We need a six-axis jointed robot arm for welding and handling. Our customers build truck frames and axles, and they want one arm that can hold a heavy part or carry a welding tool along it. It has to carry 100 kg and reach 2,236 mm, from its turning axis to the wrist centre. The load's centre of mass can be 400 mm in front of the tool face and 250 mm off the last axis. It must serve the whole circle round its foot, with no dead sector, and tilt its wrist at least 110° each way. The three big joints need 95°/s or more, the wrist joints 150°/s. It should come back to a taught point within ±0.1 mm.

It stands on the customers' floor plates, which have eight M20 studs on 400 x 300 and 300 x 400 mm. Tools follow ISO 9409-1-100-6-M8 and need 6 bar air and a signal cable. Our existing cabinet drives it: 200 V three-phase, 15.1 kW of rated motor power, two cables with size 24 B hoods. Make it IP54, as there's spatter and dust. Keep it under 850 kg so that a one-tonne crane can set it down. ISO 10218-1 applies, so if the first joint runs away at full speed and load, something solid has to stop it.

We'll build 400 a year, and the arm without its cabinet should cost us about €26,000. We have machining centres, lathes, grinders, a sheet metal and welding shop, a paint line and an assembly hall. Foundries, forges, heat treaters, gear shops, moulders and electronics assemblers all deliver to us.

**Design reasoning**

## What 100 kg does at full stretch

The load's centre lies 205 + 400 = 605 mm beyond the wrist centre and 250 mm to the side, so 655 mm from it. That gives 981 N x 0.655 m = 642 N m at J4 and J5, and 245 N m at J6.

J2 stands 290 mm in front of J1. Stretched level, the load is 1.946 + 0.605 = 2.55 m from J2, or 2.5 kN m. The arm's own weight adds about 2.85 kN m (an estimate), so J2 holds about 5.4 kN m. J3 holds about 2.4 kN m.

## Where the weight sits

The links are 890 mm from J2 to J3, then 235 mm up and 1,030 mm along to the wrist. Stretched, 290 + 890 + √(1,030² + 235²) = 2,236 mm.

| Choice | Taken | Alternative and why it loses |
|---|---|---|
| Wrist motors | on the elbow, driving through the forearm | At the wrist, 22 kg moves 0.97 m out. J3 then needs 2.6 kN m, over its reducer's rated 2.45, and J2 needs 0.2 more. |
| Big links | castings | Welded boxes need fitting, stress relief and the same milling 400 times a year; patterns are paid once. |
| J2 | reducer alone | A balancer relieves it, but adds pivots, weight and cost. Without one the reducer wears faster at full stretch; see the last table. |
| Joint bearings | inside bought cycloidal reducers; J5 has a support bearing too | A gearbox with a separate bearing needs more bored seats. One arc-minute of play at J1 is already 0.65 mm at full reach. |
| J1 stop | swinging lever | A fixed 28 mm pin and a 44 mm dog at 216 mm radius take away 19° of the circle. |

Base, shoulder and lower arm are ductile iron: it is stiff and cheap, and the mass limit allows it. From the elbow outward every kilogram loads J2 and J3, so those castings are aluminium.

## Six drives from 15.1 kW

Motors of 4, 4.5, 3 and three times 1.2 kW add up to 15.1 kW. One wrist motor type serves three joints, which helps the price.

| Joint | Motor x ratio, before losses | Continuous rating | Motor speed at joint speed |
|---|---|---|---|
| J1 | 25 N m x 132 = 3.3 kN m | 2.6 kN m | 3,080 rpm at 140°/s |
| J2 | 29 x 216 = 6.3 kN m | 4.9 kN m | 3,960 rpm at 110°/s |
| J3 | 19 x 170 = 3.2 kN m | 2.45 kN m | 3,967 rpm at 140°/s |
| J4, J5 | 6 x 148 = 888 N m | 721 N m | 4,320 rpm at 175°/s |
| J6 | 6 x 70 = 420 N m | 294 N m | 2,975 rpm at 255°/s |

The big motors may turn at 4,000 rpm, the wrist motors at 5,000. J2's brake holds 44 x 216 = 9.5 kN m, so a parked arm needs no motor torque.

J2's 12 kN m peak, with 1.2 kN m from the links' offset, tilts the J1 reducer by 13.2 kN m; its bearings take 20. With the arm pointing over it, the worst floor stud sees 13.2 kN m x 250 / 250,000 mm² = 13.2 kN.

## Three shafts through one forearm

The forearm is a Ø136 tube with 10 mm walls. The load alone bends its root by 1.35 kN m, or 12 MPa.

Inside it, a Ø54 tube drives J4, a Ø37 tube J5 and a Ø20 bar J6. The J4 reducer sits in the forearm's front end. A mitre pair turns J5. J6 goes on through a second mitre pair, three spur gears in one cheek of the tilting body and a third mitre pair. The controller takes out the coupling between these axes.

The J6 bar has a steady bearing. Without it, the 826 mm span would whirl near 3,500 rpm, too close to 2,975.

## A full circle with a hard end

A dog under the turntable takes a lever on the base by its knob. The lever swings 14.5° each way before it meets a urethane sleeve round a soft steel cup; J1 has then just passed 180°.

With the load at the wrist centre, a run-away brings about 3.3 kJ. The cup folds 17 mm at up to 175 kN, and sleeve and friction take the rest, within about 10° of J1. That is an estimate for a crash test. Cup, sleeve, lever and dog are then renewed.

## Cables round the big joints

Fifteen leads, the air tube among them, rise through a 64 mm bore in J1. They twist over 510 mm: 180° / 0.51 m = 353° per metre, and the cable is rated for 360°. A sleeve then loops beside J2, follows a trough in the lower arm and arches over the elbow. Slit rubber bushes grip each lead. Air and tool signal end at a bracket on the elbow.

## Making 400 a year

| Pieces | Material | Process and what it asks |
|---|---|---|
| Base, shoulder, lower arm | ductile iron | sand cast on cores, milled, painted; 1.5° draft, 3 mm stock on faces |
| Elbow, forearm, wrist housing, tilting body | aluminium A356, T6 | the same, heat-treated before machining; the forearm is mainly turned |
| Wrist collar, J5 cover, gear cover | aluminium 6061-T6 | turned; gear cover laser cut and milled |
| Gears | 16MnCr5 | hobbed, mitres milled, with stock; hardened, bores ground, then honed or lapped by a gear shop |
| Shafts, idler pin, coupling sleeve, stop lever | 42CrMo4 | turned; lever flame cut oversize and milled |
| Tool flange, cartridges, cable tube, stop dog | C45 | turned; dog sawn and milled |
| Plates, covers, brackets, stop posts, crush cups | mild steel S235 | laser cut and bent; posts sawn; cups turned |
| Bushes, gaskets; J1 buffers | rubber; TPU | laser or die cut; sawn from tube |
| Battery board | FR4 | etched and placed |

Laser-cut sheet needs no tools, which suits the price at this volume. Motors, reducers, bearings, seals, plugs and screws are bought.

## Building up, and taking the wrist off

The order is base, J1 reducer, stops, shoulder, J2 reducer, lower arm, elbow, forearm, wrist, tilting body, tool flange, then cables. Dowels clock the joints, and gauge notches or a pin set each zero.

The J5 wheel stays in the elbow on its own bearing. After the collar's screws are out, the wrist comes off forward with both inner shafts. Grease goes in and out through M10x1 plugs.

## Against the brief

| Target | Verdict |
|---|---|
| 2,236 mm reach | Met |
| 100 kg anywhere in reach | Met by motors and brakes, not yet shown for the reducers; the arm's weight is estimated. A long hold at full stretch takes 5.4 kN m / 216 = 25 N m of the 29 that J2's motor gives, and 2.4 kN m / 170 = 14 of J3's 19. J2's 12 kN m peak covers moves, its brake covers waiting. Its 4.9 kN m is the reducer's rating for running life: worked at full stretch all the time, it lasts about (4.9 / 5.4)^(10/3) = 72% of that. J3's reducer isn't shown to keep within its own: it has about 2.4 of 2.45 kN m, and a wrist bent until the load's full 655 mm lies level adds 0.05. The upper arm's moment must be summed from its pieces, and both reducers' lives worked out for the customers' cycles, before release; a joint whose life comes out too short needs a lighter arm beyond it or a larger reducer. |
| Load 400 mm ahead, 250 mm aside | Met at the wrist: about 667 N m with the tilting body, of 721 (the load's 642 leaves 79 for that body, three times its estimated 25); 245 of 294 |
| Full circle; 110° tilt | Met: ±180°; ±125° |
| 95 and 150°/s | Met: lowest 110 and 175°/s; heat in hard cycles to be tested |
| ±0.1 mm | To be tested |
| Studs, tool face, hoods, air and signal | Met; air and signal end at the elbow, and the tool's own hose and lead go on from there |
| 200 V, 15.1 kW | Met |
| IP54 | To be tested; lip seals close the gear rooms' shafts, and gaskets the base's hatches. Connector plate, floor cover, J5 cover, gear cover and the gear rooms' bolted joints have no seal in the model yet, and each needs one first, with the plate's earth contact kept |
| Under 850 kg | Met: 770 kg |
| J1 run-away | Missed as drawn. With the load's centre 400 mm ahead the energy is about 4.2 kJ, and a motor that pushes on with its peak of 6.5 kN m at J1 adds 1.1 over 10° (0.17 rad). The stop is laid out for 3.3. At 175 kN the other 2 kJ would fold the cup at least 11 mm deeper, but about 5 mm past the planned 17, with the lever at 35° and 1.1 kJ still to take, its finger strikes the edge of the post. Neither is sized for that blow: if they give way until the lever stands at 39°, its knob slips off the dog, and the arm runs on. Before release the whole stop, lever and dog included, must be sized for 5.3 kJ with the full circle kept, and the finger clear of the post and the knob held to the end of the fold, and crash-tested with the load out there and the motor driving. The rest of ISO 10218-1 isn't shown here; arm and cabinet have to be assessed against it together. |
| €26,000 | Not costed: suppliers' prices and shop hours have still to be added up; iron castings, one wrist motor type, bought reducers and untooled sheet serve it |

Other trade-offs: J2 and J3 have 1% of motor speed left, and the J1 cables 2% of twist. The wrist's support bearing sees an estimated 11.5 kN at peak against 14 kN static.

design.py (build123d, millimetres) builds the pieces and their assembly, and ends with product, the parts list, where each made piece names the folder of its shop programs. Its other words: bodies: what moves as one, the first standing still; joins: how the copies of a body hold; joints: a tree, each at 0 in the pose drawn; stops: copies that meet at the end of a range; couples: gears, screws, belts and cables; followers: pushed along until they touch; cables: drawn only; order: each copy with the way it comes from, and how far; show: about six seconds of the product at work; stands: false if it is held, hung or bolted down; mounted: what a wall, door or bench holds; pushed: stays until it is moved on; bends: pressed aside as the other moves; yearly: how many are made in a year; spec: the ratings, loads, sizes and flows of such a product; drives: what moves each axis; tools: tool points with their payload; tolerances: datums, sizes and fits that matter, by piece. Part 1 of 5:

FILE: design.py
"""Six-axis robot arm for 100 kg and 2236 mm of reach."""

import math
from functools import cache
from typing import NamedTuple

from build123d import *


# ---- Axes. Each link has its own frame: x forward, y from the lower arm's side to the motors' side, z up.
J2_X, J2_Z = 290, 550
ARM_L = 890  # J2 to J3
FORE_Z = 235  # J3 to the forearm's axis
WRIST_X = 1030  # J3 to the wrist centre, along the forearm
TOOL_X = 205  # wrist centre to the tool face
SWING, LEAN, RISE, TILT = 7, 32, 40.7, 125

BASE_AT = Rot(0, 0, -SWING)
ARM_AT = Pos(J2_X, 0, J2_Z) * Rot(0, -LEAN, 0)
ELBOW_AT = ARM_AT * Pos(0, 0, ARM_L) * Rot(0, LEAN - RISE, 0)
FORE_AT = ELBOW_AT * Pos(0, 0, FORE_Z)
WRIST_AT = FORE_AT * Pos(WRIST_X, 0, 0)
TILT_AT = WRIST_AT * Rot(0, TILT, 0)

# ---- Shop sizes
DRAFT = 1.5
STOCK = 3  # on the faces of a casting that are machined
PLAY = 0.04  # off the diameter of a spigot or a shaft that is pushed into its bore: h7 in H7
GRIP = 0.03  # on the diameter of a press fit
SMALL_GRIP = 0.02  # the same on a shaft under 20
RING_PLAY = 0.02  # on the bore in which a bearing's outer ring floats
BOND = 0.03  # the gap on the diameter for retaining compound, where a warm seat would let a press fit go
KEY_GRIP = 0.02  # off a shaft's keyway: P9
BORED_D = 100  # the largest seat that the boring head reaches
LEAD_IN = 0.5
DRILL_POINT = 140
GREASE_WAY = 6
NOTCH_W, NOTCH_L = 6, 20


class Thread(NamedTuple):
    pitch: float
    core: float
    clear: float
    head: float
    sink: float
    key: float


THREADS = {  # ISO 4762 cap screws, ISO 273 medium holes
    3: Thread(0.5, 2.5, 3.4, 5.5, 6.5, 2.5),
    4: Thread(0.7, 3.3, 4.5, 7, 8, 3),
    5: Thread(0.8, 4.2, 5.5, 8.5, 10, 4),
    6: Thread(1, 5, 6.6, 10, 11, 5),
    8: Thread(1.25, 6.8, 9, 13, 14, 6),
    10: Thread(1.5, 8.5, 11, 16, 17.5, 8),
    12: Thread(1.75, 10.2, 13.5, 18, 19.5, 10),
    16: Thread(2, 14, 17.5, 24, 26, 14),
    20: Thread(2.5, 17.5, 22, 30, 32, 17),
}
ON_FLOOR = (Align.CENTER, Align.CENTER, Align.MIN)


# ---- Faces to work from; each looks away from the metal.
def top(z, x=0, y=0):
    return Plane((x, y, z), (1, 0, 0), (0, 0, 1))


def under(z, x=0, y=0):
    return Plane((x, y, z), (1, 0, 0), (0, 0, -1))


def near(y, x=0, z=0):
    return Plane((x, y, z), (1, 0, 0), (0, -1, 0))


def far(y, x=0, z=0):
    return Plane((x, y, z), (1, 0, 0), (0, 1, 0))


def front(x, y=0, z=0):
    return Plane((x, y, z), (0, 1, 0), (1, 0, 0))


def rear(x, y=0, z=0):
    return Plane((x, y, z), (0, 1, 0), (-1, 0, 0))


def polar(r, angle):
    return r * math.cos(math.radians(angle)), r * math.sin(math.radians(angle))


def circle_of(d, count, first=0):
    return [polar(d / 2, first + 360 * k / count) for k in range(count)]


def groups_of(d, groups, count, step, first=0):
    return [polar(d / 2, first + 360 * g / groups + step * (k - (count - 1) / 2)) for g in range(groups) for k in range(count)]


def corners(w, h):
    return [(u * w / 2, v * h / 2) for u, v in ((1, 1), (-1, 1), (-1, -1), (1, -1))]


def spots(face, points=((0, 0),)):
    return [face.location * Pos(*p) for p in points]


def radial(face, r, angle):
    """A place on a face, with its y along the radius."""
    return face.location * Rot(0, 0, angle - 90) * Pos(0, r)


def moved(places, by):
    return [by * place for place in places]


def sunk(places, depth):
    return [place * Pos(0, 0, -depth) for place in places]


class Cut(NamedTuple):
    """A line of a piece's machining table. It is cut at each place, from `above` over it to `depth` under it."""

    name: str
    kind: str  # face, pocket, seat, spigot, keyway, drill, sink, ream or tap
    places: list
    d: float  # diameter, or width
    depth: float = 0
    above: float = 0
    length: float = 0  # of a cut that isn't round
    corner: float = 0
    core: float = 0  # the hole that is there before; of a spigot, what is left standing
    pitch: float = 0
    drilled: float = 0  # depth of a thread's core hole


def tapped(name, places, d, depth, through=False, pitch=0, above=0):
    pitch = pitch or THREADS[d].pitch
    core = THREADS[d].core if pitch == THREADS[d].pitch else d - pitch
    depth += 2.5 * pitch * through
    return Cut(name, "tap", places, d, depth, above, core=core, pitch=pitch, drilled=depth + 2 * pitch)


class Screws(NamedTuple):
    """A set of cap screws. The places lie under the heads, and the thread starts `grip` further down."""

    places: list
    d: int
    length: int
    grip: float

    def on(self, frame):
        return self._replace(places=moved(self.places, frame))

    def seen_from(self, frame):
        return self.on(frame.inverse())

    def holes(self, name, start=0):
        return Cut(name, "drill", sunk(self.places, start), THREADS[self.d].clear, self.grip - start + 0.5)

    def sinks(self, name, depth):
        return Cut(name, "sink", self.places, THREADS[self.d].sink, above=depth)

    def threads(self, name, through=0):
        depth = through or math.ceil(self.length - self.grip + 1.5 * THREADS[self.d].pitch)
        return tapped(name, sunk(self.places, self.grip), self.d, depth, bool(through))


class Dowel(NamedTuple):
    """A pin that is pressed half its length into a joint's face. It clocks the other piece by a slot along the radius"""

    place: Location
    d: int
    length: int

    def on(self, frame):
        return self._replace(place=frame * self.place)

    def seen_from(self, frame):
        return self.on(frame.inverse())

    def hole(self, name):
        return Cut(name, "ream", [self.place], self.d, self.length / 2)

    def slot(self, name):
        return Cut(name, "keyway", [self.place * Rot(0, 180, 0)], self.d, self.length / 2 + 1, length=self.d + 4)


class Clip(NamedTuple):
    """A rubber-lined P-clip; the screw stands on the origin, and what it holds runs along y."""

    bore: float
    width: float
    reach: float
    legs: float
    screw: int
    band: float = 2

    @property
    def eye(self):
        return far(0, -self.reach, self.bore / 2 + self.band).location

    def face(self, name, place, above):
        low, high = -self.reach - self.bore / 2 - 2, self.screw + 6
        return Cut(name, "pocket", [place * Pos((low + high) / 2, 0)], high - low, above=above, length=round(self.width + 6), corner=8)


# The stock P-clip for a motor's two leads
P_CLIP_D = 18  # diameter of the cable, pipe or hose that it holds
P_CLIP_W = 15  # width of the steel band
P_CLIP_T = 1  # thickness of the band
P_CLIP_LINER = 1.8  # thickness of the rubber under the band
P_CLIP_BEND = 1.5  # inner radius of the upper leg's bend
P_CLIP_HOLE = 6.4  # screw hole
P_CLIP_HX = 17.0  # from the bundle's axis to the screw
P_CLIP_END = 24.5  # from the bundle's axis to the legs' end
P_CLIP_RUN = 7.85  # straight rubber on the lower leg
P_CLIP_ARC = 296  # how far the rubber goes round the loop
P_CLIP_WIDE = 17.4  # width over the rubber
TRUNK_CLIP, SLEEVE_CLIP = Clip(70, 25, 46, 4, 8), Clip(50, 20, 36, 4, 8)
LEAD_CLIP = Clip(P_CLIP_D, P_CLIP_WIDE, P_CLIP_HX, 2 * P_CLIP_T + 0.2, 6, P_CLIP_LINER + P_CLIP_T)


def zero_notch(face, r, angle, depth, above=0):
    """Runs outward from r, in a link and never in a reducer. At an axis's zero a stepped gauge key drops into the notches of both links, and the encoder is set by it"""
    return Cut("zero notch", "keyway", [radial(face, r + NOTCH_L / 2, angle)], NOTCH_W, depth, above, NOTCH_L)


def from_below(cut):
    """A through cut, made from its other end."""
    return cut._replace(places=[place * Pos(0, 0, 0.5 - cut.depth) * Rot(180, 0, 0) for place in cut.places])


def plug_port(name, places, depth=11, through=False):
    return tapped(name, places, 10, depth, through, pitch=1, above=1)  # for a DIN 906 M10x1 plug


def cutter(cut):
    """The room that one cut takes out."""
    with BuildPart() as room:
        if cut.length:
            with BuildSketch(Plane.XY.offset(-cut.depth)):
                if cut.kind == "keyway":
                    SlotOverall(cut.length, cut.d, rotation=90)
                else:
                    RectangleRounded(cut.d, cut.length, cut.corner) if cut.corner else Rectangle(cut.d, cut.length)
            extrude(amount=cut.depth + cut.above)
        else:
            r, inner = cut.d / 2, cut.core / 2 * (cut.kind == "spigot")
            point = 1 / math.tan(math.radians(DRILL_POINT / 2))
            outline = {
                "tap": [(r, cut.above), (r, -cut.depth), (cut.core / 2, -cut.depth), (cut.core / 2, -cut.drilled), (0, -cut.drilled - point * cut.core / 2)],
                "drill": [(r, cut.above), (r, -cut.depth), (0, -cut.depth - point * r)],
                "ream": [(r, cut.above), (r, -cut.depth), (r - 0.15, -cut.depth), (r - 0.15, -cut.depth - 1), (0, -cut.depth - 1 - point * r)],
                "seat": [(r + LEAD_IN, 0), (r, -LEAD_IN), (r, -cut.depth), (0, -cut.depth)],
            }.get(cut.kind, [(r, cut.above), (r, -cut.depth), (inner, -cut.depth)])
            with BuildSketch(Plane.XZ):
                Polygon(*outline[::-1], (inner, cut.above), align=None)
            revolve(axis=Axis.Z)
    return room.part


def machine(table):
    """Takes a machining table's cuts out of the part that is being built."""
    for cut in table:
        room = cutter(cut)
        add([room.moved(place) for place in cut.places], mode=Mode.SUBTRACT)


def outline_of(face, points):
    """A closed sketch through (x, y) or (x, y, corner radius)."""
    with BuildSketch(face) as sketch:
        flat = [p[:2] for p in points]
        turning = sum(a[0] * b[1] - b[0] * a[1] for a, b in zip(flat, flat[1:] + flat[:1]))
        Polygon(*(flat if turning > 0 else flat[::-1]), align=None)
        for p in points:
            if len(p) > 2:
                fillet(sketch.vertices().sort_by_distance((*p[:2], 0))[0], p[2])
    return sketch.sketch


def wrapped(face, circles):
    """A closed sketch drawn anticlockwise round (x, y, radius) as a belt is; a negative radius is a hollow."""
    spans = []
    for (x0, y0, r0), (x1, y1, r1) in zip(circles, circles[1:] + circles[:1]):
        heading = math.degrees(math.atan2(y1 - y0, x1 - x0) - math.asin((r1 - r0) / math.hypot(x1 - x0, y1 - y0)))
        spans.append((Vector(x0, y0) + Vector(polar(r0, heading - 90)), Vector(x1, y1) + Vector(polar(r1, heading - 90)), polar(1, heading)))
    with BuildSketch(face) as sketch:
        with BuildLine():
            for (start, end, way), (following, *_) in zip(spans, spans[1:] + spans[:1]):
                Line(start, end)
                if (following - end).length > 1e-6:
                    TangentArc(end, following, tangent=way)
        make_face()
    return sketch.sketch


def block(sketch, height, edge=0, draft=DRAFT):
    """A sketch drawn up with draft, its far edge rounded."""
    face = sketch.face() if height > 0 else -sketch.face()
    with BuildPart() as solid:
        extrude(face, amount=abs(height), taper=draft)
        if edge:
            fillet(solid.faces().sort_by(Axis((0, 0, 0), face.normal_at()))[-1].edges(), edge)
    return solid.part


def box_of(face, w, h, corner=0):
    with BuildSketch(face) as sketch:
        RectangleRounded(w, h, corner) if corner else Rectangle(w, h)
    return sketch.sketch


def disc_of(face, d):
    with BuildSketch(face) as sketch:
        Circle(d / 2)
    return sketch.sketch


def spun(face, points):
    """A body of revolution about a face's normal, through (radius, height) or (radius, height, corner radius)."""
    with BuildPart() as solid:
        revolve(outline_of(Plane(face.origin, face.x_dir, -face.y_dir), points), Axis(face.origin, face.z_dir))
    return solid.part


def blend(part, radius, where):
    """Fillets the edges of the part being built whose every point passes `where`."""
    fillet([e for e in part.edges() if all(where(e @ t) for t in (0, 0.3, 0.5, 0.7, 1))], radius)


# ---- Bought drives. A motor's shaft points along +z from its mounting face; a reducer's output looks along +z from its case's seat.
class Motor(NamedTuple):
    name: str
    side: float
    corner: float
    flange: float
    length: float
    cap: float
    cap_l: float
    spigot: float
    circle: float
    screw: int
    screw_l: int
    shaft: float
    shoulder: float
    reach: float
    rotor: float
    stack: float
    plug: float
    socket: float


class Reducer(NamedTuple):
    name: str
    ratio: float
    pilot: float
    back: float
    flange: float
    flange_h: float
    nose: float
    nose_h: float
    carrier: float
    low: float
    high: float
    head: float
    bore: float
    way: tuple  # where the grease passes through carrier and discs
    posts: tuple = (3, 50, 0)  # count, angle that each takes, first


J1_MOTOR = Motor("AC servo motor 200 V 4 kW 25 N m, 4000 rpm at most, 24 V brake 32 N m, absolute encoder, thermal protector, shaft seal", 176, 24, 18, 250, 110, 40, 114.3, 200, 12, 35, 32, 20, 65, 100, 110, 36, 165)
J2_MOTOR = Motor("AC servo motor 200 V 4.5 kW 29 N m, 4000 rpm at most, 24 V brake 44 N m, absolute encoder, thermal protector, shaft seal", 216, 14, 18, 180, 140, 108, 200, 235, 12, 35, 32, 20, 65, 120, 90, 36, 145)
J3_MOTOR = Motor("AC servo motor 200 V 3 kW 19 N m, 4000 rpm at most, 24 V brake 25 N m, absolute encoder, thermal protector, shaft seal", 176, 26, 18, 140, 96, 52, 114.3, 200, 12, 35, 32, 20, 65, 110, 60, 36, 105)
WRIST_MOTOR = Motor("AC servo motor 200 V 1.2 kW 6 N m, 5000 rpm at most, 24 V brake 8 N m, absolute encoder, thermal protector, shaft seal", 110, 14, 12, 146, 76, 36, 95, 130, 8, 25, 19, 25, 57, 60, 66, 24, 124)
J1_GEAR = Reducer("hollow cycloidal reducer, 3100 N m, 36 to 1, main bearings for 20000 N m", 36, 332, 66, 394, 10, 344, 58, 300, -72, 64, 26, 124, polar(85, 70), (3, 70, 70))
J2_GEAR = Reducer("cycloidal reducer, 4900 N m, 216 to 1, main bearings for 11000 N m", 216, 252, 50, 300, 26, 254, 68, 232, -48, 76, 30, 58, (3, -52))
J3_GEAR = Reducer("cycloidal reducer, 2450 N m, 170 to 1, main bearings for 4900 N m", 170, 224, 32, 280, 20, 216, 72, 196, -30, 77, 28, 58, (-17, -35))
J4_GEAR = Reducer("hollow cycloidal reducer, 780 N m, 75 to 1, main bearings for 2100 N m", 75, 156, 38, 188, 22, 156, 44, 140, -36, 48, 22, 66, (43, 0))
J5_GEAR = Reducer("cycloidal reducer, 780 N m, 75 to 1, main bearings for 2100 N m", 75, 160, 16, 192, 26, 160, 34, 140, -19, 30, 6, 50, (0, 34), (2, 106, 90))
J6_GEAR = Reducer("cycloidal reducer, 410 N m, 70 to 1, main bearings for 1600 N m", 70, 128, 23, 174, 15, 142, 28, 112, -22, 30, 14, 30, (24, 0))
SPIGOT_H = 4


def motor_screws(motor, at):
    return Screws(moved(spots(under(-motor.flange), circle_of(motor.circle, 4, 45)), at), motor.screw, motor.screw_l, motor.flange)


def into(face, turn=0):
    """Where a motor stands on a face, its sockets `turn` degrees round from the face's x."""
    return face.location * Rot(0, 0, turn) * Rot(180, 0, 0)


# ---- Stop pads: urethane on a steel foot, with a stem that a set screw holds. Each is met up to a degree past the end of its range.
PAD_D, PAD_H, PAD_FOOT, PAD_STEM, PAD_STEM_L, PAD_SET = 66, 48, 50, 25, 22, 12


def pad_seat(name, face, proud):
    return [Cut(f"{name}, spot face", "sink", spots(face), PAD_FOOT, above=proud), Cut(f"{name}, stem hole", "drill", spots(face), PAD_STEM, PAD_STEM_L + 2)]


def pad_set_screw(face):
    """Where the tip of the set screw bears on a pad's stem."""
    at = face.origin - face.z_dir * PAD_SET
    return near(at.Y - PAD_STEM / 2 + 0.05, at.X, at.Z).location


def pad_set_hole(name, face):
    return tapped(name, [pad_set_screw(face) * Pos(0, 0, 26)], 8, 33, above=3)


# ---- Base
FOOT_HALF, FOOT_WAIST, FOOT_EAR, FOOT_H = 228, 217, 120, 25
ANCHOR_WIDE, ANCHOR_NARROW, ANCHOR_SPOT, JACK_SPAN = 400, 300, 40, 404
BARREL_R, BARREL_WALL, BASE_H, BASE_LID = 211, 30, 200, 30
BOX_REAR, BOX_FRONT, BOX_HALF, BOX_H, BOX_WALL, BOX_LIFT, NECK_HALF = -398, -262, 130, 168, 12, 6, 98
PANEL, PANEL_WINDOW, PANEL_T = rear(BOX_REAR, 0, 87), (200, 104), 4
HATCH_X, HATCH_Z, HATCH_SPAN, HATCH_T = -326, 77, (58, 111), 2
HATCH_WINDOW, GASKET_T, GASKET_FITTED = (44, 88), 1.5, 1.2
HATCHES = [near(-BOX_HALF, HATCH_X, HATCH_Z), far(BOX_HALF, HATCH_X, HATCH_Z)]
LEVER_X, POST_X, POST_Y, POST_SIZE, STOP_CORNER = -368, -296, 98, (64, 60, 92), 4
LEVER_PIN, LEVER_PIN_L, LEVER_PIN_SUNK, BOX_LID = 20, 60, 11.5, 30
J1_CASE_CIRCLE, J1_LUGS, LUG_W, LUG_H, LUG_GRIP = 366, 16, 32, 43, 35  # of the J1 reducer's case
FLOOR_D, FLOOR_Z, FLOOR_T = 398, 9, 2  # the cover that closes the base from below
ZERO_PIN_X, ZERO_PIN = -250, 8  # at J1's zero a pin drops through the turntable into the base
BASE_PORT, PORT_ACCESS = far(202, 36, 180).location, 12  # J1's plug, and the tube that its grease leaves by, pass through the base here and screw into the reducer's case
J1_CASE_PLUG = sunk([BASE_PORT], 43)[0]

ANCHORS = spots(top(FOOT_H - 1), corners(ANCHOR_WIDE, ANCHOR_NARROW) + corners(ANCHOR_NARROW, ANCHOR_WIDE))
J1_CASE_SCREWS = Screws(spots(top(BASE_H + LUG_GRIP), circle_of(J1_CASE_CIRCLE, J1_LUGS)), 12, 55, LUG_GRIP)
J1_CASE_DOWEL = Dowel(radial(top(BASE_H), J1_CASE_CIRCLE / 2, 180 + 180 / J1_LUGS), 8, 16)  # between two lugs; it brings the case's grease port to the base's hole
PANEL_POINTS = [(y, z) for y in (-110, 0, 110) for z in (-61, 61)]
PANEL_SCREWS = Screws(spots(PANEL.offset(PANEL_T), PANEL_POINTS), 6, 12, PANEL_T)
HATCH_SCREWS = Screws([p for face in HATCHES for p in spots(face.offset(GASKET_FITTED + HATCH_T), corners(*HATCH_SPAN))], 6, 12, GASKET_FITTED + HATCH_T)
FLOOR_POINTS = circle_of(380, 6, 30)
FLOOR_SCREWS = Screws(spots(under(FLOOR_Z - FLOOR_T), FLOOR_POINTS), 6, 12, FLOOR_T)
BOX_SCREW = Screws(spots(top(BOX_H, -374, -112)), 6, 12, 0)  # for the site's earth strap
POSTS = [Pos(POST_X, -POST_Y, BOX_H), Pos(POST_X, POST_Y, BOX_H) * Rot(0, 0, 180)]
OWN_POST_SCREWS, POST_DOWEL = Screws(spots(top(POST_SIZE[2] - 2), [(-17, -6), (17, -6)]), 16, 120, POST_SIZE[2] - 2), Dowel(Pos(0, -12), 12, 32)
POST_SCREWS = OWN_POST_SCREWS._replace(places=[post * place for post in POSTS for place in OWN_POST_SCREWS.places])

BASE_CUTS = [
    Cut("sole", "face", spots(under(0, -87)), 680, above=STOCK, length=470),
    Cut("lift the box off the floor", "pocket", spots(under(0, -324)), 180, BOX_LIFT, length=300, corner=12),
    Cut("locating edges", "pocket", [face(side * FOOT_HALF, x, FOOT_H / 2).location for face, side in ((near, -1), (far, 1)) for x in (-166, 166)], 130, above=STOCK, length=42, corner=11),
    Cut("floor cover recess", "pocket", spots(under(0)), FLOOR_D + 2, FLOOR_Z, core=2 * (BARREL_R - BARREL_WALL) - 12),
    FLOOR_SCREWS.threads("floor cover threads"),
    Cut("anchor holes", "drill", [Pos(p.position.X, p.position.Y) * Rot(180, 0, 0) for p in ANCHORS], THREADS[20].clear, FOOT_H + 2),
    tapped("jacking threads", spots(under(0), corners(JACK_SPAN, JACK_SPAN)), 12, FOOT_H + 1, through=True),
    Cut("J1 reducer face", "face", spots(top(BASE_H)), 2 * BARREL_R, above=STOCK, core=J1_GEAR.pilot - 12),
    Cut("stop face", "face", spots(top(BOX_H, -335)), 170, above=STOCK, length=340),
    Cut("room for the lever", "pocket", spots(top(BOX_H, -214)), 30, above=BASE_H - BOX_H, length=130, corner=11),
    Cut("J1 reducer seat", "seat", spots(top(BASE_H)), J1_GEAR.pilot, BASE_LID + 1, core=J1_GEAR.pilot - 10),
    Cut("anchor spot faces", "sink", ANCHORS, ANCHOR_SPOT, above=4),
    J1_CASE_SCREWS.threads("J1 case threads"),
    J1_CASE_DOWEL.hole("J1 case dowel hole"),
    POST_SCREWS.threads("stop post threads", through=BOX_LID),
    *(POST_DOWEL.on(post).hole("stop post dowel hole") for post in POSTS),
    Cut("zero pin hole", "ream", spots(top(BOX_H, ZERO_PIN_X)), ZERO_PIN, 15),
    BOX_SCREW.threads("earth thread"),
    Cut("lever pivot seat", "seat", spots(top(BOX_H, LEVER_X)), LEVER_PIN, LEVER_PIN_SUNK),
    tapped("lever pivot thread", spots(top(BOX_H - LEVER_PIN_SUNK, LEVER_X)), 16, BOX_LID - LEVER_PIN_SUNK, through=True),
    Cut("panel face", "face", spots(PANEL), 290, above=6, length=190),
    Cut("panel window", "pocket", spots(PANEL), PANEL_WINDOW[0], 20, length=PANEL_WINDOW[1], corner=11),
    PANEL_SCREWS.threads("panel threads"),
    Cut("hatch faces", "pocket", [f.location * Pos(-8, 0) for f in HATCHES], 168, above=7, length=220, corner=12),
    Cut("hatch windows", "pocket", [f.location for f in HATCHES], HATCH_WINDOW[0], 17, length=HATCH_WINDOW[1], corner=12),
    HATCH_SCREWS.threads("hatch threads", through=BOX_WALL + 5),
    Cut("grease spot face", "sink", [BASE_PORT], 16, above=4),
    Cut("hole for the grease plug", "drill", [BASE_PORT], PORT_ACCESS, 42),
]


@cache
def base_skin():
    quarter = [(FOOT_WAIST, FOOT_EAR - 30, 30), (FOOT_HALF, FOOT_EAR, 30), (FOOT_HALF, FOOT_HALF + 2.5, 36), (FOOT_EAR, FOOT_HALF + 2.5, 30), (FOOT_EAR - 30, FOOT_WAIST, 30)]
    foot = [(u * x, v * y, r) for u, v in corners(2, 2) for x, y, r in quarter[:: round(u * v)]]
    floor, box_l = top(-STOCK), BOX_FRONT - BOX_REAR + 5.5
    with BuildPart() as skin:
        add(block(outline_of(floor, foot), FOOT_H + STOCK + 1, 2))
        add(spun(top(0), [(0, 0), (BARREL_R + 1, 0), (BARREL_R - 4, BASE_H - 11, 6), (BARREL_R - 13, BASE_H + STOCK), (0, BASE_H + STOCK)]))
        add(spun(top(FOOT_H), [(0, -5), (BARREL_R + 18, -5), (BARREL_R + 18, 1.5), (BARREL_R + 1.5, 2.5, 15), (BARREL_R - 1, 24), (0, 24)]) & block(outline_of(floor, foot), 60))  # the barrel's blend
        add(block(box_of(top(-STOCK, BOX_FRONT - box_l / 2), box_l, 2 * BOX_HALF + 12, 12), BOX_H + 2 * STOCK, 6))
        add(block(box_of(top(-STOCK, BOX_FRONT + 30), 140, 2 * NECK_HALF + 8, 8), BOX_H, 6))
        add(block(box_of(top(-STOCK, BOX_FRONT + 76), 70, 2 * NECK_HALF + 22, 9), BOX_H, 3))  # pads on the neck; they run down to the foot, to draw
    return skin.part


@cache
def base_cores():
    inner, lid, bore, floor = BARREL_R - BARREL_WALL, BASE_H - BASE_LID, J1_GEAR.pilot / 2 - STOCK, BOX_LIFT + BOX_WALL
    with BuildPart() as room:
        add(spun(top(0), [(0, -40), (inner - 2, -40), (inner, -STOCK), (inner - 3, lid, 8), (bore, lid), (bore - 2, BASE_H + 30), (0, BASE_H + 30)]))
        add(block(box_of(top(floor, (BOX_REAR + BOX_FRONT) / 2), BOX_FRONT - BOX_REAR - 2 * BOX_WALL - 4, 2 * (BOX_HALF - BOX_WALL), 14), BOX_H - floor - BOX_LID, 8))
        add(block(box_of(top(floor, BOX_FRONT + 35), 140, 2 * (NECK_HALF - BOX_WALL), 10), BOX_H - floor - BOX_LID - 2, 8))
    return [room.part]


def casting(skin, cores, table):
    with BuildPart() as piece:
        add(skin)
        for core in cores:
            add(core, mode=Mode.SUBTRACT)
        machine(table)
    return piece.part


def make_base():
    return casting(base_skin(), base_cores(), BASE_CUTS)


# ---- Shoulder: turntable, gear deck and drum in one casting, parted on y = 0
TABLE_Z, TABLE_TOP, TABLE_HALF, TABLE_NOSE, TABLE_TAIL, TAIL_HALF = 272, 314, 240, 249, -276, 86
J1_FACE, J1_HUB_R, J1_SPIGOT = BASE_H + J1_GEAR.high, 156, 234
FORK_X, FORK_Z, TIE_X = (-93, 116), 295, (-20, 40)  # threads for lifting and transport brackets
DECK_Z, GEAR_ROOM_TOP, TUBE_D = 365, 335, 75
DRUM_R, DRUM_NEAR, DRUM_FAR, DRUM_WALL, J2_FLOOR, J2_MOTOR_Y, J2_CASE_CIRCLE = 178, -72, 94, 17, -16, 22, 276
J1_MODULE, J1_PINION_TEETH, J1_WHEEL_TEETH, J1_MOTOR_ANGLE = 2.5, 24, 88, 130
J1_MOTOR_XY = polar(J1_MODULE * (J1_PINION_TEETH + J1_WHEEL_TEETH) / 2, J1_MOTOR_ANGLE)
FRONT_PAD, BACK_PAD = front(196, -120, 306), top(386, 8, -113)
DOG_X, DOG_SIZE, DOG_SUNK = 229, (48, 44, 50), 21
INPUT_SEAL, INPUT_SEAL_DEPTH = (55, 72, 8), 30
GUARD_X, GUARD_Y, GUARD_T = -5, -198, 4
HARNESS_D, DECK_SPOT_Z, PILLAR = 48, 369, (6.6, 14, 70)
TROUGH_Z, TROUGH_RAMP = 349, 30  # the harness lies in a trough, where the lower arm misses it even with the back pad crushed
DECK_CLIP = top(TROUGH_Z - STOCK, -52, -119).location * Rot(0, 0, 22)  # holds the harness between J1's twist and J2's loop; its thread lies outside the gear room
PILLARS_AT = [top(DECK_SPOT_Z, x, y).location * Rot(0, 0, turn) for x, y, turn in ((-125, -35, 80), (50, 45, -37))]  # their clips hold the J1 and J2 motors' leads

J1_MOTOR_FACE, J2_MOTOR_FACE, J2_SEAT = top(DECK_Z, *J1_MOTOR_XY), far(J2_MOTOR_Y, J2_X, J2_Z), near(DRUM_NEAR, J2_X, J2_Z)
J1_MOTOR_AT, J2_MOTOR_AT = into(J1_MOTOR_FACE, J1_MOTOR_ANGLE + 90), into(J2_MOTOR_FACE, 180)
J1_MOTOR_SCREWS, J2_MOTOR_SCREWS = motor_screws(J1_MOTOR, J1_MOTOR_AT), motor_screws(J2_MOTOR, J2_MOTOR_AT)
J1_OUT_SCREWS = Screws(spots(under(BASE_H + J1_GEAR.low), groups_of(272, 3, 6, 12, 60 - J1_MOTOR_ANGLE)), 12, 160, J1_GEAR.high - J1_GEAR.low)
J2_CASE_SCREWS = Screws(spots(J2_SEAT.offset(J2_GEAR.flange_h), circle_of(J2_CASE_CIRCLE, 24, 7.5)), 12, 45, J2_GEAR.flange_h)
DOG_SCREWS = Screws(spots(under(TABLE_Z - DOG_SIZE[2] + DOG_SUNK, DOG_X)), 20, 60, DOG_SIZE[2] - DOG_SUNK)
GUARD_SCREWS = Screws(spots(top(TABLE_TOP - 2 + GUARD_T, GUARD_X, GUARD_Y), [(-28, 0), (28, 0)]), 8, 16, GUARD_T)
EARTH_SCREW = Screws(spots(far(DRUM_FAR - 2, 392, 378)), 8, 16, 0)
FORK_FACES = [face(side * TABLE_HALF, x, FORK_Z).location for face, side in ((near, -1), (far, 1)) for x in FORK_X]
DECK_CLIP_SCREW = Screws(sunk([DECK_CLIP], -SLEEVE_CLIP.legs), 8, 20, SLEEVE_CLIP.legs)
PILLAR_SCREWS = Screws(sunk(PILLARS_AT, -PILLAR[2] - LEAD_CLIP.legs), 6, 90, PILLAR[2] + LEAD_CLIP.legs)
J1_DOWEL, J2_CASE_DOWEL = Dowel(radial(under(J1_FACE), 136, -10), 12, 30), Dowel(radial(J2_SEAT, J2_CASE_CIRCLE / 2, 90), 8, 16)
TAIL_HOLE = near(-TAIL_HALF, -245, FORK_Z).location
SHOULDER_PLUGS = spots(J2_MOTOR_FACE, [(0, 117)]) + spots(top(DECK_Z - 1), [(-160, -5)])


def motor_wall(name, face, motor, screws, thick):
    """Spigot seat, seal seat and threads of a motor that lies on a reducer's axis. What passes the seal runs out through a groove under the flange."""
    at, weep = spots(face), (motor.spigot / 2 - 8, motor.side / 2 + 16)
    return [
        Cut(f"{name} spigot seat", "seat", at, motor.spigot, SPIGOT_H + 1),
        Cut(f"{name} seal seat", "seat", sunk(at, SPIGOT_H + 1), INPUT_SEAL[1], INPUT_SEAL_DEPTH - SPIGOT_H - 1),
        Cut(f"{name} shaft hole", "pocket", sunk(at, INPUT_SEAL_DEPTH), 60, thick - INPUT_SEAL_DEPTH + STOCK + 1),
        Cut(f"{name} weep groove", "keyway", [radial(face, sum(weep) / 2, 70)], 8, SPIGOT_H + 1, length=weep[1] - weep[0]),
        screws.threads(f"{name} threads"),
    ]


SHOULDER_CUTS = [
    Cut("J1 output face", "face", spots(under(J1_FACE)), 2 * J1_HUB_R + 12, above=8, core=J1_SPIGOT - 8),
    Cut("dog seat", "pocket", spots(under(TABLE_Z, DOG_X)), DOG_SIZE[0] + 0.1, above=6, length=DOG_SIZE[1] + 0.1, corner=STOP_CORNER),
    Cut("J1 output seat", "seat", spots(under(J1_FACE)), J1_SPIGOT, 24, core=J1_SPIGOT - 8),
    Cut("cable tube face", "pocket", spots(under(GEAR_ROOM_TOP + 1)), TUBE_D + 15, above=2, core=TUBE_D - 8),
    Cut("cable tube seat", "seat", spots(under(GEAR_ROOM_TOP + 1)), TUBE_D, 40, core=TUBE_D - 8),
    J1_OUT_SCREWS.threads("J1 output threads"),
    J1_DOWEL.hole("J1 dowel hole"),
    Cut("zero pin hole", "ream", spots(under(TABLE_Z - 5, ZERO_PIN_X)), ZERO_PIN, TABLE_TOP - TABLE_Z + 12),
    DOG_SCREWS.threads("dog threads"),
    Cut("J2 reducer face", "face", spots(J2_SEAT), 316, above=STOCK, core=J2_GEAR.pilot - 14),
    Cut("J2 reducer seat", "seat", spots(J2_SEAT), J2_GEAR.pilot, J2_GEAR.back + 2, core=J2_GEAR.pilot - 14),
    J2_CASE_SCREWS.threads("J2 case threads"),
    J2_CASE_DOWEL.hole("J2 case dowel hole"),
    zero_notch(J2_SEAT, 158, 270, 5, 1),
    Cut("lifting faces", "pocket", FORK_FACES, 74, above=STOCK, length=70, corner=11),
    tapped("lifting threads", FORK_FACES, 20, 34),
    tapped("transport threads", [face(side * (TABLE_HALF - 6), x, FORK_Z + 3).location for face, side in ((near, -1), (far, 1)) for x in TIE_X], 12, 20, above=1),
    tapped("accessory thread", [TAIL_HOLE], 8, 14, above=4),
    pad_set_hole("front pad set screw", FRONT_PAD),
    pad_set_hole("back pad set screw", BACK_PAD),
    Cut("J2 motor face", "pocket", spots(J2_MOTOR_FACE), 300, above=STOCK),
    *motor_wall("J2 motor", J2_MOTOR_FACE, J2_MOTOR, J2_MOTOR_SCREWS, J2_MOTOR_Y - J2_FLOOR),
    Cut("earth spot face", "sink", EARTH_SCREW.places, 18, above=3),
    EARTH_SCREW.threads("earth thread"),
    Cut("J1 motor face", "pocket", [J1_MOTOR_FACE.location * Rot(0, 0, J1_MOTOR_ANGLE)], 184, above=9, length=184, corner=22),
    Cut("guard face", "pocket", spots(top(TABLE_TOP - 2, GUARD_X, GUARD_Y - 12)), 100, above=4, length=66, corner=11),
    Cut("J1 motor seat", "seat", spots(J1_MOTOR_FACE), J1_MOTOR.spigot, DECK_Z - GEAR_ROOM_TOP + 1),
    J1_MOTOR_SCREWS.threads("J1 motor threads"),
    GUARD_SCREWS.threads("guard threads"),
    SLEEVE_CLIP.face("clip face", DECK_CLIP, STOCK + 2),
    DECK_CLIP_SCREW.threads("clip thread"),
    Cut("pillar spot faces", "sink", PILLARS_AT, PILLAR[1] + 2, above=5),
    PILLAR_SCREWS.threads("pillar threads"),
    Cut("grease ways", "drill", SHOULDER_PLUGS, GREASE_WAY, 44, 10),
    Cut("J1 grease spot face", "sink", SHOULDER_PLUGS[1:], 16, above=9),
    plug_port("grease ports", SHOULDER_PLUGS),
    *pad_seat("back pad", BACK_PAD, 5),
    *pad_seat("front pad", FRONT_PAD, 5),
]


def across(points, to_near, to_far, edge=0):
    """A side outline drawn out both ways from the parting."""
    with BuildPart() as solid:
        for height in (-to_near, -to_far):
            if height:
                add(block(outline_of(near(0), points), height, edge))
    return solid.part


def slab(low, high, plan, edge):
    """A level plate of the shoulder: its plan, with draft on top and underside away from the parting."""
    with BuildPart() as plate:
        for way, keep in ((1, Keep.BOTTOM), (-1, Keep.TOP)):
            with BuildPart(mode=Mode.PRIVATE) as half:
                extrude(outline_of(front(0), [(-way * 40, high + 1), (way * 300, high - 7.5), (way * 300, low + 7.5), (-way * 40, low - 1)]), amount=400, both=True)
                extrude(outline_of(top(low - 10), plan), amount=high - low + 20, mode=Mode.INTERSECT)
                fillet([e for e in half.faces().sort_by(Axis.Z)[-1].edges() if way * e.center().Y > -39], edge)
                split(bisect_by=near(0), keep=keep)
            add(half.part)
    return plate.part


def harness_trough():
    """Runs down from the deck and out through its near corner, with draft away from the parting."""
    foot, high = (-70, TROUGH_Z + 1), DECK_Z + 35
    head = Vector(foot) + Vector(polar(80, TROUGH_RAMP))
    with BuildPart() as trough:
        extrude(outline_of(top(high), [(-150, -145), (-150, -92), (-114, -62, 20), (-110, -20), (-62, -20), (-58, -92, 12), (-20, -98), (-20, -145)]), amount=-60)
        extrude(outline_of(front(0), [(-150, TROUGH_Z - 1), (*foot, 60), (head.X, head.Y), (head.X, high), (-150, high)]), amount=-160, mode=Mode.INTERSECT)
        sides = trough.edges().filter_by(Axis.X, reverse=True).filter_by(Axis.Z, reverse=True)
        fillet([e for e in sides if e.center().Z < high - 1], 5)
    return trough.part


@cache
def shoulder_skin():
    x0, x1, lug = FORK_X[0] - 35, FORK_X[1] + 26, TABLE_HALF + 2
    pad, back = FRONT_PAD.origin, BACK_PAD.origin
    side = [(TABLE_NOSE, 0), (TABLE_NOSE - 2, 46, 14), (205, 78, 30), (188, 140, 60), (x1 + 2, 172, 12), (x1, lug, 6), (x1 - 52, lug, 6), (x1 - 66, lug - 8, 6), (x0 + 82, lug - 8, 6), (x0 + 68, lug, 6),
            (x0, lug, 6), (x0 - 3, 178, 15), (-192, 118, 80), (-215, 90, 20), (TABLE_TAIL + 8, TAIL_HALF, 16), (TABLE_TAIL, 0)]
    drum = wrapped(near(0), [(J2_X, J2_Z, DRUM_R), (72, 372, 10), (72, TABLE_Z + 18, 10), (190, TABLE_Z + 58, 56), (222, 532, 240)])
    with BuildPart() as skin:
        add([block(drum, -DRUM_NEAR - 2, 4), block(drum, -DRUM_FAR, 8)])
        add(spun(J2_SEAT.offset(-10), [(0, 0), (156, 0), (154, 10 + STOCK), (0, 10 + STOCK)]))
        add(slab(TABLE_Z - 5, TABLE_TOP + 5, side + [(p[0], -p[1], *p[2:]) for p in side[-2:0:-1]], 4))
        add(slab(TABLE_Z + 10, DECK_Z + 8, [(-212, 0), (-209, 122, 30), (-88, 238, 30), (15, 140, 40), (110, 86, 12), (113, 0), (110, -62, 12), (62, -134, 50), (-66, -134, 70), (-150, -42, 60)], 8))
        add(harness_trough(), mode=Mode.SUBTRACT)
        add(spun(under(TABLE_Z + 8), [(0, 0), (J1_HUB_R + 2, 0), (J1_HUB_R, 16 + STOCK), (0, 16 + STOCK)]))
        add(across([(pad.X - 76, pad.Z - 36, 8), (pad.X + 6, pad.Z - 36, 8), (pad.X + 6, pad.Z + 38, 8), (pad.X - 76, pad.Z + 38, 8)], pad.Y - 38, 0, 3))
        add(block(wrapped(top(TABLE_TOP - 10), [(back.X, back.Y, 39), (back.X + 34, -60, 8), (back.X - 34, -60, 8)]), back.Z + 3 - TABLE_TOP + 10, 4, draft=0))
        add(across([(-48, DECK_Z - 20), (130, DECK_Z - 20), (130, 520), (30, 470, 150), (-48, 444, 20)], DRUM_NEAR + 4, 0, 4))  # rib from the drum to the deck
        add(across([(J2_X - 4, J2_Z + DRUM_R - 20), (J2_X + 26, J2_Z + DRUM_R - 20), (J2_X + 26, J2_Z + DRUM_R + 6), (J2_X - 4, J2_Z + DRUM_R + 6)], -62, 0))  # pad on the drum
    return skin.part


@cache
def shoulder_cores():
    """Gear room with the cable bay over it, reducer bore, and the hollow round the J2 motor."""
    mouth, room = J1_SPIGOT / 2 - STOCK, J1_SPIGOT / 2 + STOCK
    with BuildPart() as gears:
        add(spun(top(0), [(0, J1_FACE - 45), (mouth, J1_FACE - 45), (mouth, J1_FACE + 18), (room, J1_FACE + 22), (room, GEAR_ROOM_TOP, 8), (TUBE_D / 2 - STOCK, GEAR_ROOM_TOP), (TUBE_D / 2 - STOCK, DECK_Z + 12), (0, DECK_Z + 12)]))
        add(spun(top(0, *J1_MOTOR_XY), [(0, J1_FACE + 18), (46, J1_FACE + 18, 6), (46, GEAR_ROOM_TOP + 1), (0, GEAR_ROOM_TOP + 1)]))
        add(block(outline_of(top(GEAR_ROOM_TOP), [(-194, -4, 12), (-178, 114, 20), (-92, 188, 20), (0, 127), (0, 0), (-100, -50)]), J1_WHEEL_LOW + 5 - GEAR_ROOM_TOP, 6))
        add(block(outline_of(top(DECK_Z + 8.5), [(-90, -50), (56, -50, 30), (56, 20), (-90, 20)]), 170, draft=0))
    bore = spun(near(J2_FLOOR - STOCK, J2_X, J2_Z), [(0, 0), (J2_GEAR.pilot / 2 - STOCK - 2, 0, 5), (J2_GEAR.pilot / 2 - STOCK, 100), (0, 100)])
    inside = [(J2_X, J2_Z, DRUM_R - DRUM_WALL), (100, 400, 14), (205, 340, 40), (228, 532, 218)]
    with BuildPart() as hollow:
        add(block(wrapped(near(DRUM_FAR + 40), inside), DRUM_FAR + 40 - J2_MOTOR_Y - STOCK, 6, draft=1))
        with BuildSketch(near(J2_MOTOR_Y + 12)) as belly:
            add(outline_of(Plane.XY, [(84, 358), (140, 358), (140, 300), (196, 300), (206, 328), (262, 328), (340, 372), (400, 460), (128, 500), (84, 400)]))
            with Locations((J2_X, J2_Z)):
                Circle(J2_GEAR.flange / 2 + 4, mode=Mode.SUBTRACT)
            fillet(belly.vertices(), 5)
        extrude(amount=J2_MOTOR_Y + 12 - DRUM_NEAR - DRUM_WALL)
        add(spun(far(J2_FLOOR + 6, J2_X, J2_Z), [(133, 0, 8), (DRUM_R - DRUM_WALL - 3, 0, 8), (DRUM_R - DRUM_WALL - 3, 50), (130, 50)]))
    pad = FRONT_PAD.origin
    under_pad = block(box_of(top(TABLE_Z - 30, pad.X - 45, pad.Y + 6), 30, 56, 10), pad.Z + 50 - TABLE_Z, 6)
    return [gears.part, bore, hollow.part, under_pad]


def make_shoulder():
    return casting(shoulder_skin(), shoulder_cores(), SHOULDER_CUTS)


# ---- Lower arm: a hollow casting parted on y = ARM_MID, z from J2 to J3
ARM_MID, ARM_INNER, ARM_ROOT_R, ARM_HEAD_R, ARM_WALL = -112, -75, 167, 123, 13
ARM_WAIST = [(111, 290, 400), (100, 650, 700)]  # half width, height and radius of the hollows in its outline
ARM_FACE = [(-160, -200), (-203, 300, 2000), (-183, 1030)]  # y and height of the outer face, which is crowned
TROUGH_FLOOR = [(-168, -200), (-168, 130, 200), (-148, 235, 200), (-148, 520, 300), (-177, 690, 300), (-177, 1030)]
J2_HUB_Y, J2_HUB_R, J2_FACE = -182, 128, DRUM_NEAR - J2_GEAR.high
J3_SEAT_Y, J3_DISH_Y, J3_DISH_R, J3_RELIEF_Y = -66, -168, 97, -102
J3_FACE = J3_SEAT_Y - J3_GEAR.high
CLAMP_Y, CLAMP_SPOTS, CLAMP_SPAN, CLAMP_T = -174, ((36, 214), (32, 604)), 32, 3
CORE_WINDOWS, CORE_WINDOW = (290, 460, 630), (70, 110)

J2_OUT_SCREWS = Screws(spots(near(J2_HUB_Y + 10), groups_of(208, 3, 9, 11.5, 90) + groups_of(166, 3, 3, 23, 90)), 12, 45, J2_FACE - J2_HUB_Y - 10)
J3_BIG_SCREWS = Screws(spots(near(J3_DISH_Y, 0, ARM_L), groups_of(132, 3, 2, 26, 90)), 16, 50, J3_FACE - J3_DISH_Y)
J3_SMALL_SCREWS = Screws(spots(near(J3_DISH_Y, 0, ARM_L), groups_of(174, 3, 5, 13, 90)), 10, 45, J3_FACE - J3_DISH_Y)
TOOTHED_WASHER = (8.4, 15, 0.8)  # the arm's earth lead lies under the first clamp screw
CLAMP_SCREWS = Screws([near(CLAMP_Y - CLAMP_T - TOOTHED_WASHER[2], x, z + way * CLAMP_SPAN / 2).location for (x, z), way in zip(CLAMP_SPOTS, (1, -1))], 8, 16, CLAMP_T + TOOTHED_WASHER[2])
CLIP_SCREWS = Screws([near(CLAMP_Y - CLAMP_T - SLEEVE_CLIP.legs, x, z - way * CLAMP_SPAN / 2).location for (x, z), way in zip(CLAMP_SPOTS, (1, -1))], 8, 20, CLAMP_T + SLEEVE_CLIP.legs)
J2_DOWEL, J3_DOWEL = Dowel(radial(far(J2_FACE), 104, 90), 12, 30), Dowel(radial(far(J3_FACE, 0, ARM_L), 87, 90), 10, 24)
ARM_PLUGS = spots(near(J2_HUB_Y), [J2_GEAR.way]) + spots(near(J3_DISH_Y, 0, ARM_L), [J3_GEAR.way])

ARM_CUTS = [
    Cut("J2 output seat", "pocket", spots(far(J2_FACE + 5)), J2_GEAR.nose, above=STOCK),
    Cut("J2 output seat", "seat", spots(far(J2_FACE + 5)), J2_GEAR.carrier, 5),
    Cut("J3 output seat", "pocket", spots(far(J3_FACE + 3, 0, ARM_L)), J3_GEAR.nose + 4, above=J3_RELIEF_Y - J3_FACE - 3),
    Cut("J3 output seat", "seat", spots(far(J3_FACE + 3, 0, ARM_L)), J3_GEAR.carrier, 3),
    J2_DOWEL.hole("J2 dowel hole"),
    J3_DOWEL.hole("J3 dowel hole"),
    zero_notch(far(ARM_INNER), ARM_ROOT_R - 7, 90, 10, 1),
    zero_notch(far(J3_RELIEF_Y, 0, ARM_L), ARM_HEAD_R - 6, 270, 10, 1),
    Cut("J2 hub face", "face", spots(near(J2_HUB_Y)), 2 * J2_HUB_R + 12, above=STOCK),
    Cut("J3 dish", "pocket", spots(near(J3_DISH_Y, 0, ARM_L)), 2 * J3_DISH_R, above=24),
    Cut("clamp faces", "pocket", [near(CLAMP_Y, x - 4, z).location for x, z in CLAMP_SPOTS], 56, above=12, length=76, corner=11),
    J2_OUT_SCREWS.sinks("J2 output counterbores", 10),
    J2_OUT_SCREWS.holes("J2 output holes"),
    J3_BIG_SCREWS.holes("J3 inner holes"),
    J3_SMALL_SCREWS.holes("J3 outer holes"),
    CLAMP_SCREWS.threads("clamp threads"),
    CLIP_SCREWS.threads("clip threads"),
    Cut("grease ways", "drill", ARM_PLUGS, GREASE_WAY, 35),
    plug_port("grease ports", ARM_PLUGS),
]


def arm_outline(face, inset=0, head_inset=0):
    hollows = [(w + r, z, -r - inset) for w, z, r in ARM_WAIST]
    return wrapped(face, [(0, 0, ARM_ROOT_R - inset), *hollows, (0, ARM_L, ARM_HEAD_R - inset - head_inset), *[(-x, z, r) for x, z, r in hollows[::-1]]])


def arm_side(points, to_y):
    """All that lies between a line along the arm and the plane y = to_y."""
    with BuildPart() as solid:
        extrude(outline_of(front(0), [*points, (to_y, points[-1][1]), (to_y, points[0][1])]), amount=220, both=True)
    return solid.part


@cache
def arm_skin():
    with BuildPart() as outer:
        add(block(arm_outline(near(ARM_MID)), 100))
        add(arm_side(ARM_FACE, 0), mode=Mode.INTERSECT)
        blend(outer, 14, lambda p: p.Y < ARM_MID - 20)
    with BuildPart() as trough:
        add(block(arm_outline(near(-215), 21, -4), -75, draft=6))
        add(arm_side(TROUGH_FLOOR, -230), mode=Mode.INTERSECT)
        blend(trough, 16, lambda p: p.Y > -200)
    with BuildPart() as skin:
        add(outer.part)
        add(block(arm_outline(near(ARM_MID)), ARM_MID - ARM_INNER, 5))
        add(trough.part, mode=Mode.SUBTRACT)
        add(spun(near(-150), [(0, 0), (J2_HUB_R + 5, 0), (J2_HUB_R + 2, -150 - J2_HUB_Y + STOCK, 9), (0, -150 - J2_HUB_Y + STOCK)]))
        add(spun(near(-150, 0, ARM_L), [(0, 0), (112, 0), (109, 40, 7), (0, 40)]))
        add(spun(near(J3_DISH_Y - STOCK, 0, ARM_L), [(0, 0), (J3_DISH_R - STOCK - 1, 0), (J3_DISH_R - STOCK, 30), (0, 30)]), mode=Mode.SUBTRACT)
        add(spun(far(J3_RELIEF_Y, 0, ARM_L), [(0, 0), (J3_GEAR.flange / 2 + 6, 0, 8), (J3_GEAR.flange / 2 + 14, 40), (0, 40)]), mode=Mode.SUBTRACT)
        for x, z in CLAMP_SPOTS:
            add(block(box_of(near(-140, x + 22, z), 84, CLAMP_SPAN + 34, 12), -140 - CLAMP_Y + STOCK, 3, draft=3))
        stop = outline_of(near(ARM_MID), [(90, 110), (112, 134), (170, 264), (90, 290)])  # meets the shoulder's front pad
        nose = extrude(wrapped(Plane((150, ARM_MID, 219), (0, 1, 0), (0.913, 0, -0.408)), [(0, 0, 26), (0, -140, 26)]), 75, both=True, mode=Mode.PRIVATE)
        add((block(stop, 27) + block(stop, -27)) & nose)
        heel = outline_of(near(ARM_MID), [(-84, 688), (-196, 728, 22), (-84, 821)])  # meets the elbow's back pad
        add([block(heel, 58, 14), block(heel, -9, 6)])
    return skin.part

@cache
def arm_cores():
    with BuildPart() as room:
        with BuildSketch(near(ARM_INNER - ARM_WALL)) as plan:
            add(arm_outline(Plane.XY, ARM_WALL + 2))
            Circle(J2_GEAR.flange / 2 + 5 + ARM_WALL, mode=Mode.SUBTRACT)
            with Locations((0, ARM_L)):
                Circle(J3_GEAR.flange / 2 + 12 + ARM_WALL, mode=Mode.SUBTRACT)
            fillet([v for v in plan.vertices() if min(abs(math.hypot(v.X, v.Y - z) - r) for z, r in ((0, J2_GEAR.flange / 2 + 5 + ARM_WALL), (ARM_L, J3_GEAR.flange / 2 + 12 + ARM_WALL))) < 0.01], 8)
        extrude(amount=90)
        add(arm_side([(y + ARM_WALL, *rest) for y, *rest in TROUGH_FLOOR], 0), mode=Mode.INTERSECT)
        for z in CORE_WINDOWS:
            add(block(box_of(near(ARM_MID + 5, 0, z), *CORE_WINDOW, 34), -65))
    rim, nose = J2_GEAR.flange / 2 + 5, J2_GEAR.nose / 2 + 4
    root = spun(far(0), [(0, J2_FACE + 7.5), (nose, J2_FACE + 7.5, 3), (nose + 1, -116, 4), (rim - 1, -116, 4), (rim, ARM_INNER), (rim - 1, -40), (0, -40)])
    head = spun(far(0, 0, ARM_L), [(0, J3_FACE + 5), (J3_GEAR.nose / 2 - 2, J3_FACE + 5, 3), (J3_GEAR.nose / 2 - 1, J3_RELIEF_Y), (J3_GEAR.nose / 2 - 2, -60), (0, -60)])
    return [room.part, root, head]


def make_lower_arm():
    return casting(arm_skin(), arm_cores(), ARM_CUTS)


# ---- Elbow housing: J3 ring, web and wrist gearbox in one casting, parted on y = 0
RING_R, J3_FLOOR, J3_MOTOR_Y, J3_CASE_CIRCLE, WEB_WALL = 146, -30, 8, 254, 13
FORE_FACE, FORE_FLANGE_R, FORE_FLANGE_H, FORE_PILOT, FORE_SPIGOT_H = 256, 134, 18, 200, 14
GEARBOX_R, GEAR_X0, GEAR_X1, SIDE_MOTOR_X, MID_MOTOR_X = 120, 176, 225, 153, 81
WRIST_MODULE, WRIST_PINION_TEETH, WRIST_WHEEL_TEETH = 2, 39, 77
WRIST_CENTRES = WRIST_MODULE * (WRIST_PINION_TEETH + WRIST_WHEEL_TEETH) / 2
EAR_Z, EAR_HALF, SHIELD_Y, BRACKET_Y, BRACKET_T, SERVICE_X = 412, 62, 96, -124, 3, 250
FOLD_PAD, OPEN_PAD = under(130, 194, -108), rear(52, -108, 196)
J5_TAIL_BEARING = (45, 58, 7)
SIDE_PAD, LOBE = near(-100, 128, 163), WRIST_CENTRES + 58
TOP_CLIP_AT, J3_CLIP_AT = top(424, 166).location, far(LOBE - 1, 163, 268).location  # they hold the harness over the gearbox, and the J3 motor's leads beside it

J3_SEAT, J3_MOTOR_FACE = near(J3_SEAT_Y), far(J3_MOTOR_Y)
J4_MOTOR_FACE, J5_MOTOR_FACE, J6_MOTOR_FACE = rear(SIDE_MOTOR_X, WRIST_CENTRES, FORE_Z), rear(SIDE_MOTOR_X, 0, FORE_Z + WRIST_CENTRES), rear(MID_MOTOR_X, 0, FORE_Z)
J3_MOTOR_AT, WRIST_MOTORS_AT = into(J3_MOTOR_FACE, -90), [into(J4_MOTOR_FACE, -90), into(J5_MOTOR_FACE, 180), into(J6_MOTOR_FACE, -90)]
J3_MOTOR_SCREWS = motor_screws(J3_MOTOR, J3_MOTOR_AT)
WRIST_MOTOR_SCREWS = motor_screws(WRIST_MOTOR, Location())._replace(places=[p for at in WRIST_MOTORS_AT for p in motor_screws(WRIST_MOTOR, at).places])
J3_CASE_SCREWS = Screws(spots(J3_SEAT.offset(J3_GEAR.flange_h), circle_of(J3_CASE_CIRCLE, 12, 15)), 12, 45, J3_GEAR.flange_h)
FORE_SCREWS = Screws(spots(front(FORE_FACE + FORE_FLANGE_H, 0, FORE_Z), circle_of(234, 10, 90)), 12, 35, FORE_FLANGE_H)
BRACKET_X, BRACKET_Z, BRACKET_SPAN = 192, 262, 40
BRACKET_SCREWS = Screws(spots(near(BRACKET_Y - BRACKET_T, BRACKET_X, BRACKET_Z), [(0, -BRACKET_SPAN / 2), (0, BRACKET_SPAN / 2)]), 8, 16, BRACKET_T)
SERVICE_Y, SERVICE_Z, SERVICE_SPAN = 158, 228, 70
SERVICE_SCREWS = Screws(spots(front(SERVICE_X + BRACKET_T, SERVICE_Y, SERVICE_Z), [(0, -SERVICE_SPAN / 2), (0, SERVICE_SPAN / 2)]), 8, 16, BRACKET_T)
TOP_CLIP_SCREW, J3_CLIP_SCREW = Screws(sunk([TOP_CLIP_AT], -SLEEVE_CLIP.legs), 8, 20, SLEEVE_CLIP.legs), Screws(sunk([J3_CLIP_AT], -LEAD_CLIP.legs), 6, 12, LEAD_CLIP.legs)
FORE_DOWEL, J3_CASE_DOWEL = Dowel(radial(front(FORE_FACE, 0, FORE_Z), 117, 180), 10, 24), Dowel(radial(J3_SEAT, J3_CASE_CIRCLE / 2, 270), 8, 16)
ELBOW_PLUGS = [far(J3_MOTOR_Y, 0, -101).location, far(WRIST_CENTRES + 56, 200, FORE_Z).location, rear(SIDE_MOTOR_X + 8, -76, FORE_Z + 32).location]

ELBOW_CUTS = [
    Cut("J3 reducer face", "face", spots(J3_SEAT), 2 * RING_R + 4, above=STOCK, core=J3_GEAR.pilot - 12),
    Cut("J3 reducer seat", "seat", spots(J3_SEAT), J3_GEAR.pilot, J3_GEAR.back + 2, core=J3_GEAR.pilot - 12),
    Cut("bracket face", "pocket", spots(near(BRACKET_Y, BRACKET_X - 6, BRACKET_Z)), 62, above=STOCK, length=90, corner=11),
    J3_CASE_SCREWS.threads("J3 case threads"),
    J3_CASE_DOWEL.hole("J3 case dowel hole"),
    zero_notch(J3_SEAT, J3_GEAR.flange / 2 + 1, 90, 9, 1),
    Cut("side pad", "pocket", spots(SIDE_PAD), 30, above=36, length=42, corner=7),
    tapped("side pad threads", spots(SIDE_PAD, [(0, -11), (0, 11)]), 5, 8),
    BRACKET_SCREWS.threads("bracket threads"),
    pad_set_hole("fold pad set screw", FOLD_PAD),
    pad_set_hole("back pad set screw", OPEN_PAD),
    Cut("J3 motor face", "pocket", spots(J3_MOTOR_FACE), 246, above=STOCK),
    *motor_wall("J3 motor", J3_MOTOR_FACE, J3_MOTOR, J3_MOTOR_SCREWS, J3_MOTOR_Y - J3_FLOOR),
    LEAD_CLIP.face("J3 lead clip face", J3_CLIP_AT, 2),
    J3_CLIP_SCREW.threads("J3 lead clip thread"),
    SLEEVE_CLIP.face("top clip face", TOP_CLIP_AT, STOCK + 1),
    TOP_CLIP_SCREW.threads("top clip thread"),
    Cut("grease ways", "drill", ELBOW_PLUGS, GREASE_WAY, 42, 4),
    Cut("gearbox grease spot faces", "sink", ELBOW_PLUGS[1:], 16, above=4),
    plug_port("grease ports", ELBOW_PLUGS, 18),
    Cut("forearm face", "face", spots(front(FORE_FACE, 0, FORE_Z)), 2 * FORE_FLANGE_R + 14, above=2 * STOCK, core=FORE_PILOT - 8),
    Cut("service bracket face", "pocket", spots(front(SERVICE_X, SERVICE_Y + 7, FORE_Z)), 52, above=4, length=150, corner=11),
    Cut("forearm seat", "seat", spots(front(FORE_FACE, 0, FORE_Z)), FORE_PILOT, FORE_SPIGOT_H + 2, core=FORE_PILOT - 8),
    Cut("room behind the J5 wheel", "pocket", spots(front(GEAR_X0, 0, FORE_Z)), J5_TAIL_BEARING[1] - 5, 24, 1, core=38),
    Cut("J5 wheel bearing seat", "seat", spots(front(GEAR_X0, 0, FORE_Z)), J5_TAIL_BEARING[1] + BOND, J5_TAIL_BEARING[2], core=J5_TAIL_BEARING[1] - 6),
    FORE_SCREWS.threads("forearm threads"),
    FORE_DOWEL.hole("forearm dowel hole"),
    SERVICE_SCREWS.threads("service bracket threads"),
    Cut("J6 motor face", "pocket", spots(J6_MOTOR_FACE), 117, above=35, length=116, corner=11),
    Cut("J4 and J5 motor faces", "pocket", [J4_MOTOR_FACE.location * Pos(6, 0), J5_MOTOR_FACE.location * Pos(0, -6)], 126, above=8, length=126, corner=11),
    Cut("J6 motor seat", "seat", spots(J6_MOTOR_FACE), WRIST_MOTOR.spigot, SPIGOT_H + 1),
    Cut("J4 and J5 motor seats", "seat", [J4_MOTOR_FACE.location, J5_MOTOR_FACE.location], WRIST_MOTOR.spigot, GEAR_X0 - SIDE_MOTOR_X + 1),
    WRIST_MOTOR_SCREWS.threads("wrist motor threads"),
    *pad_seat("back pad", OPEN_PAD, 5),
    *pad_seat("fold pad", FOLD_PAD, 5),
]
WEB = [(0, 0, RING_R), (62, 110, 174), (218, 175, 22), (60, 160, 12)]
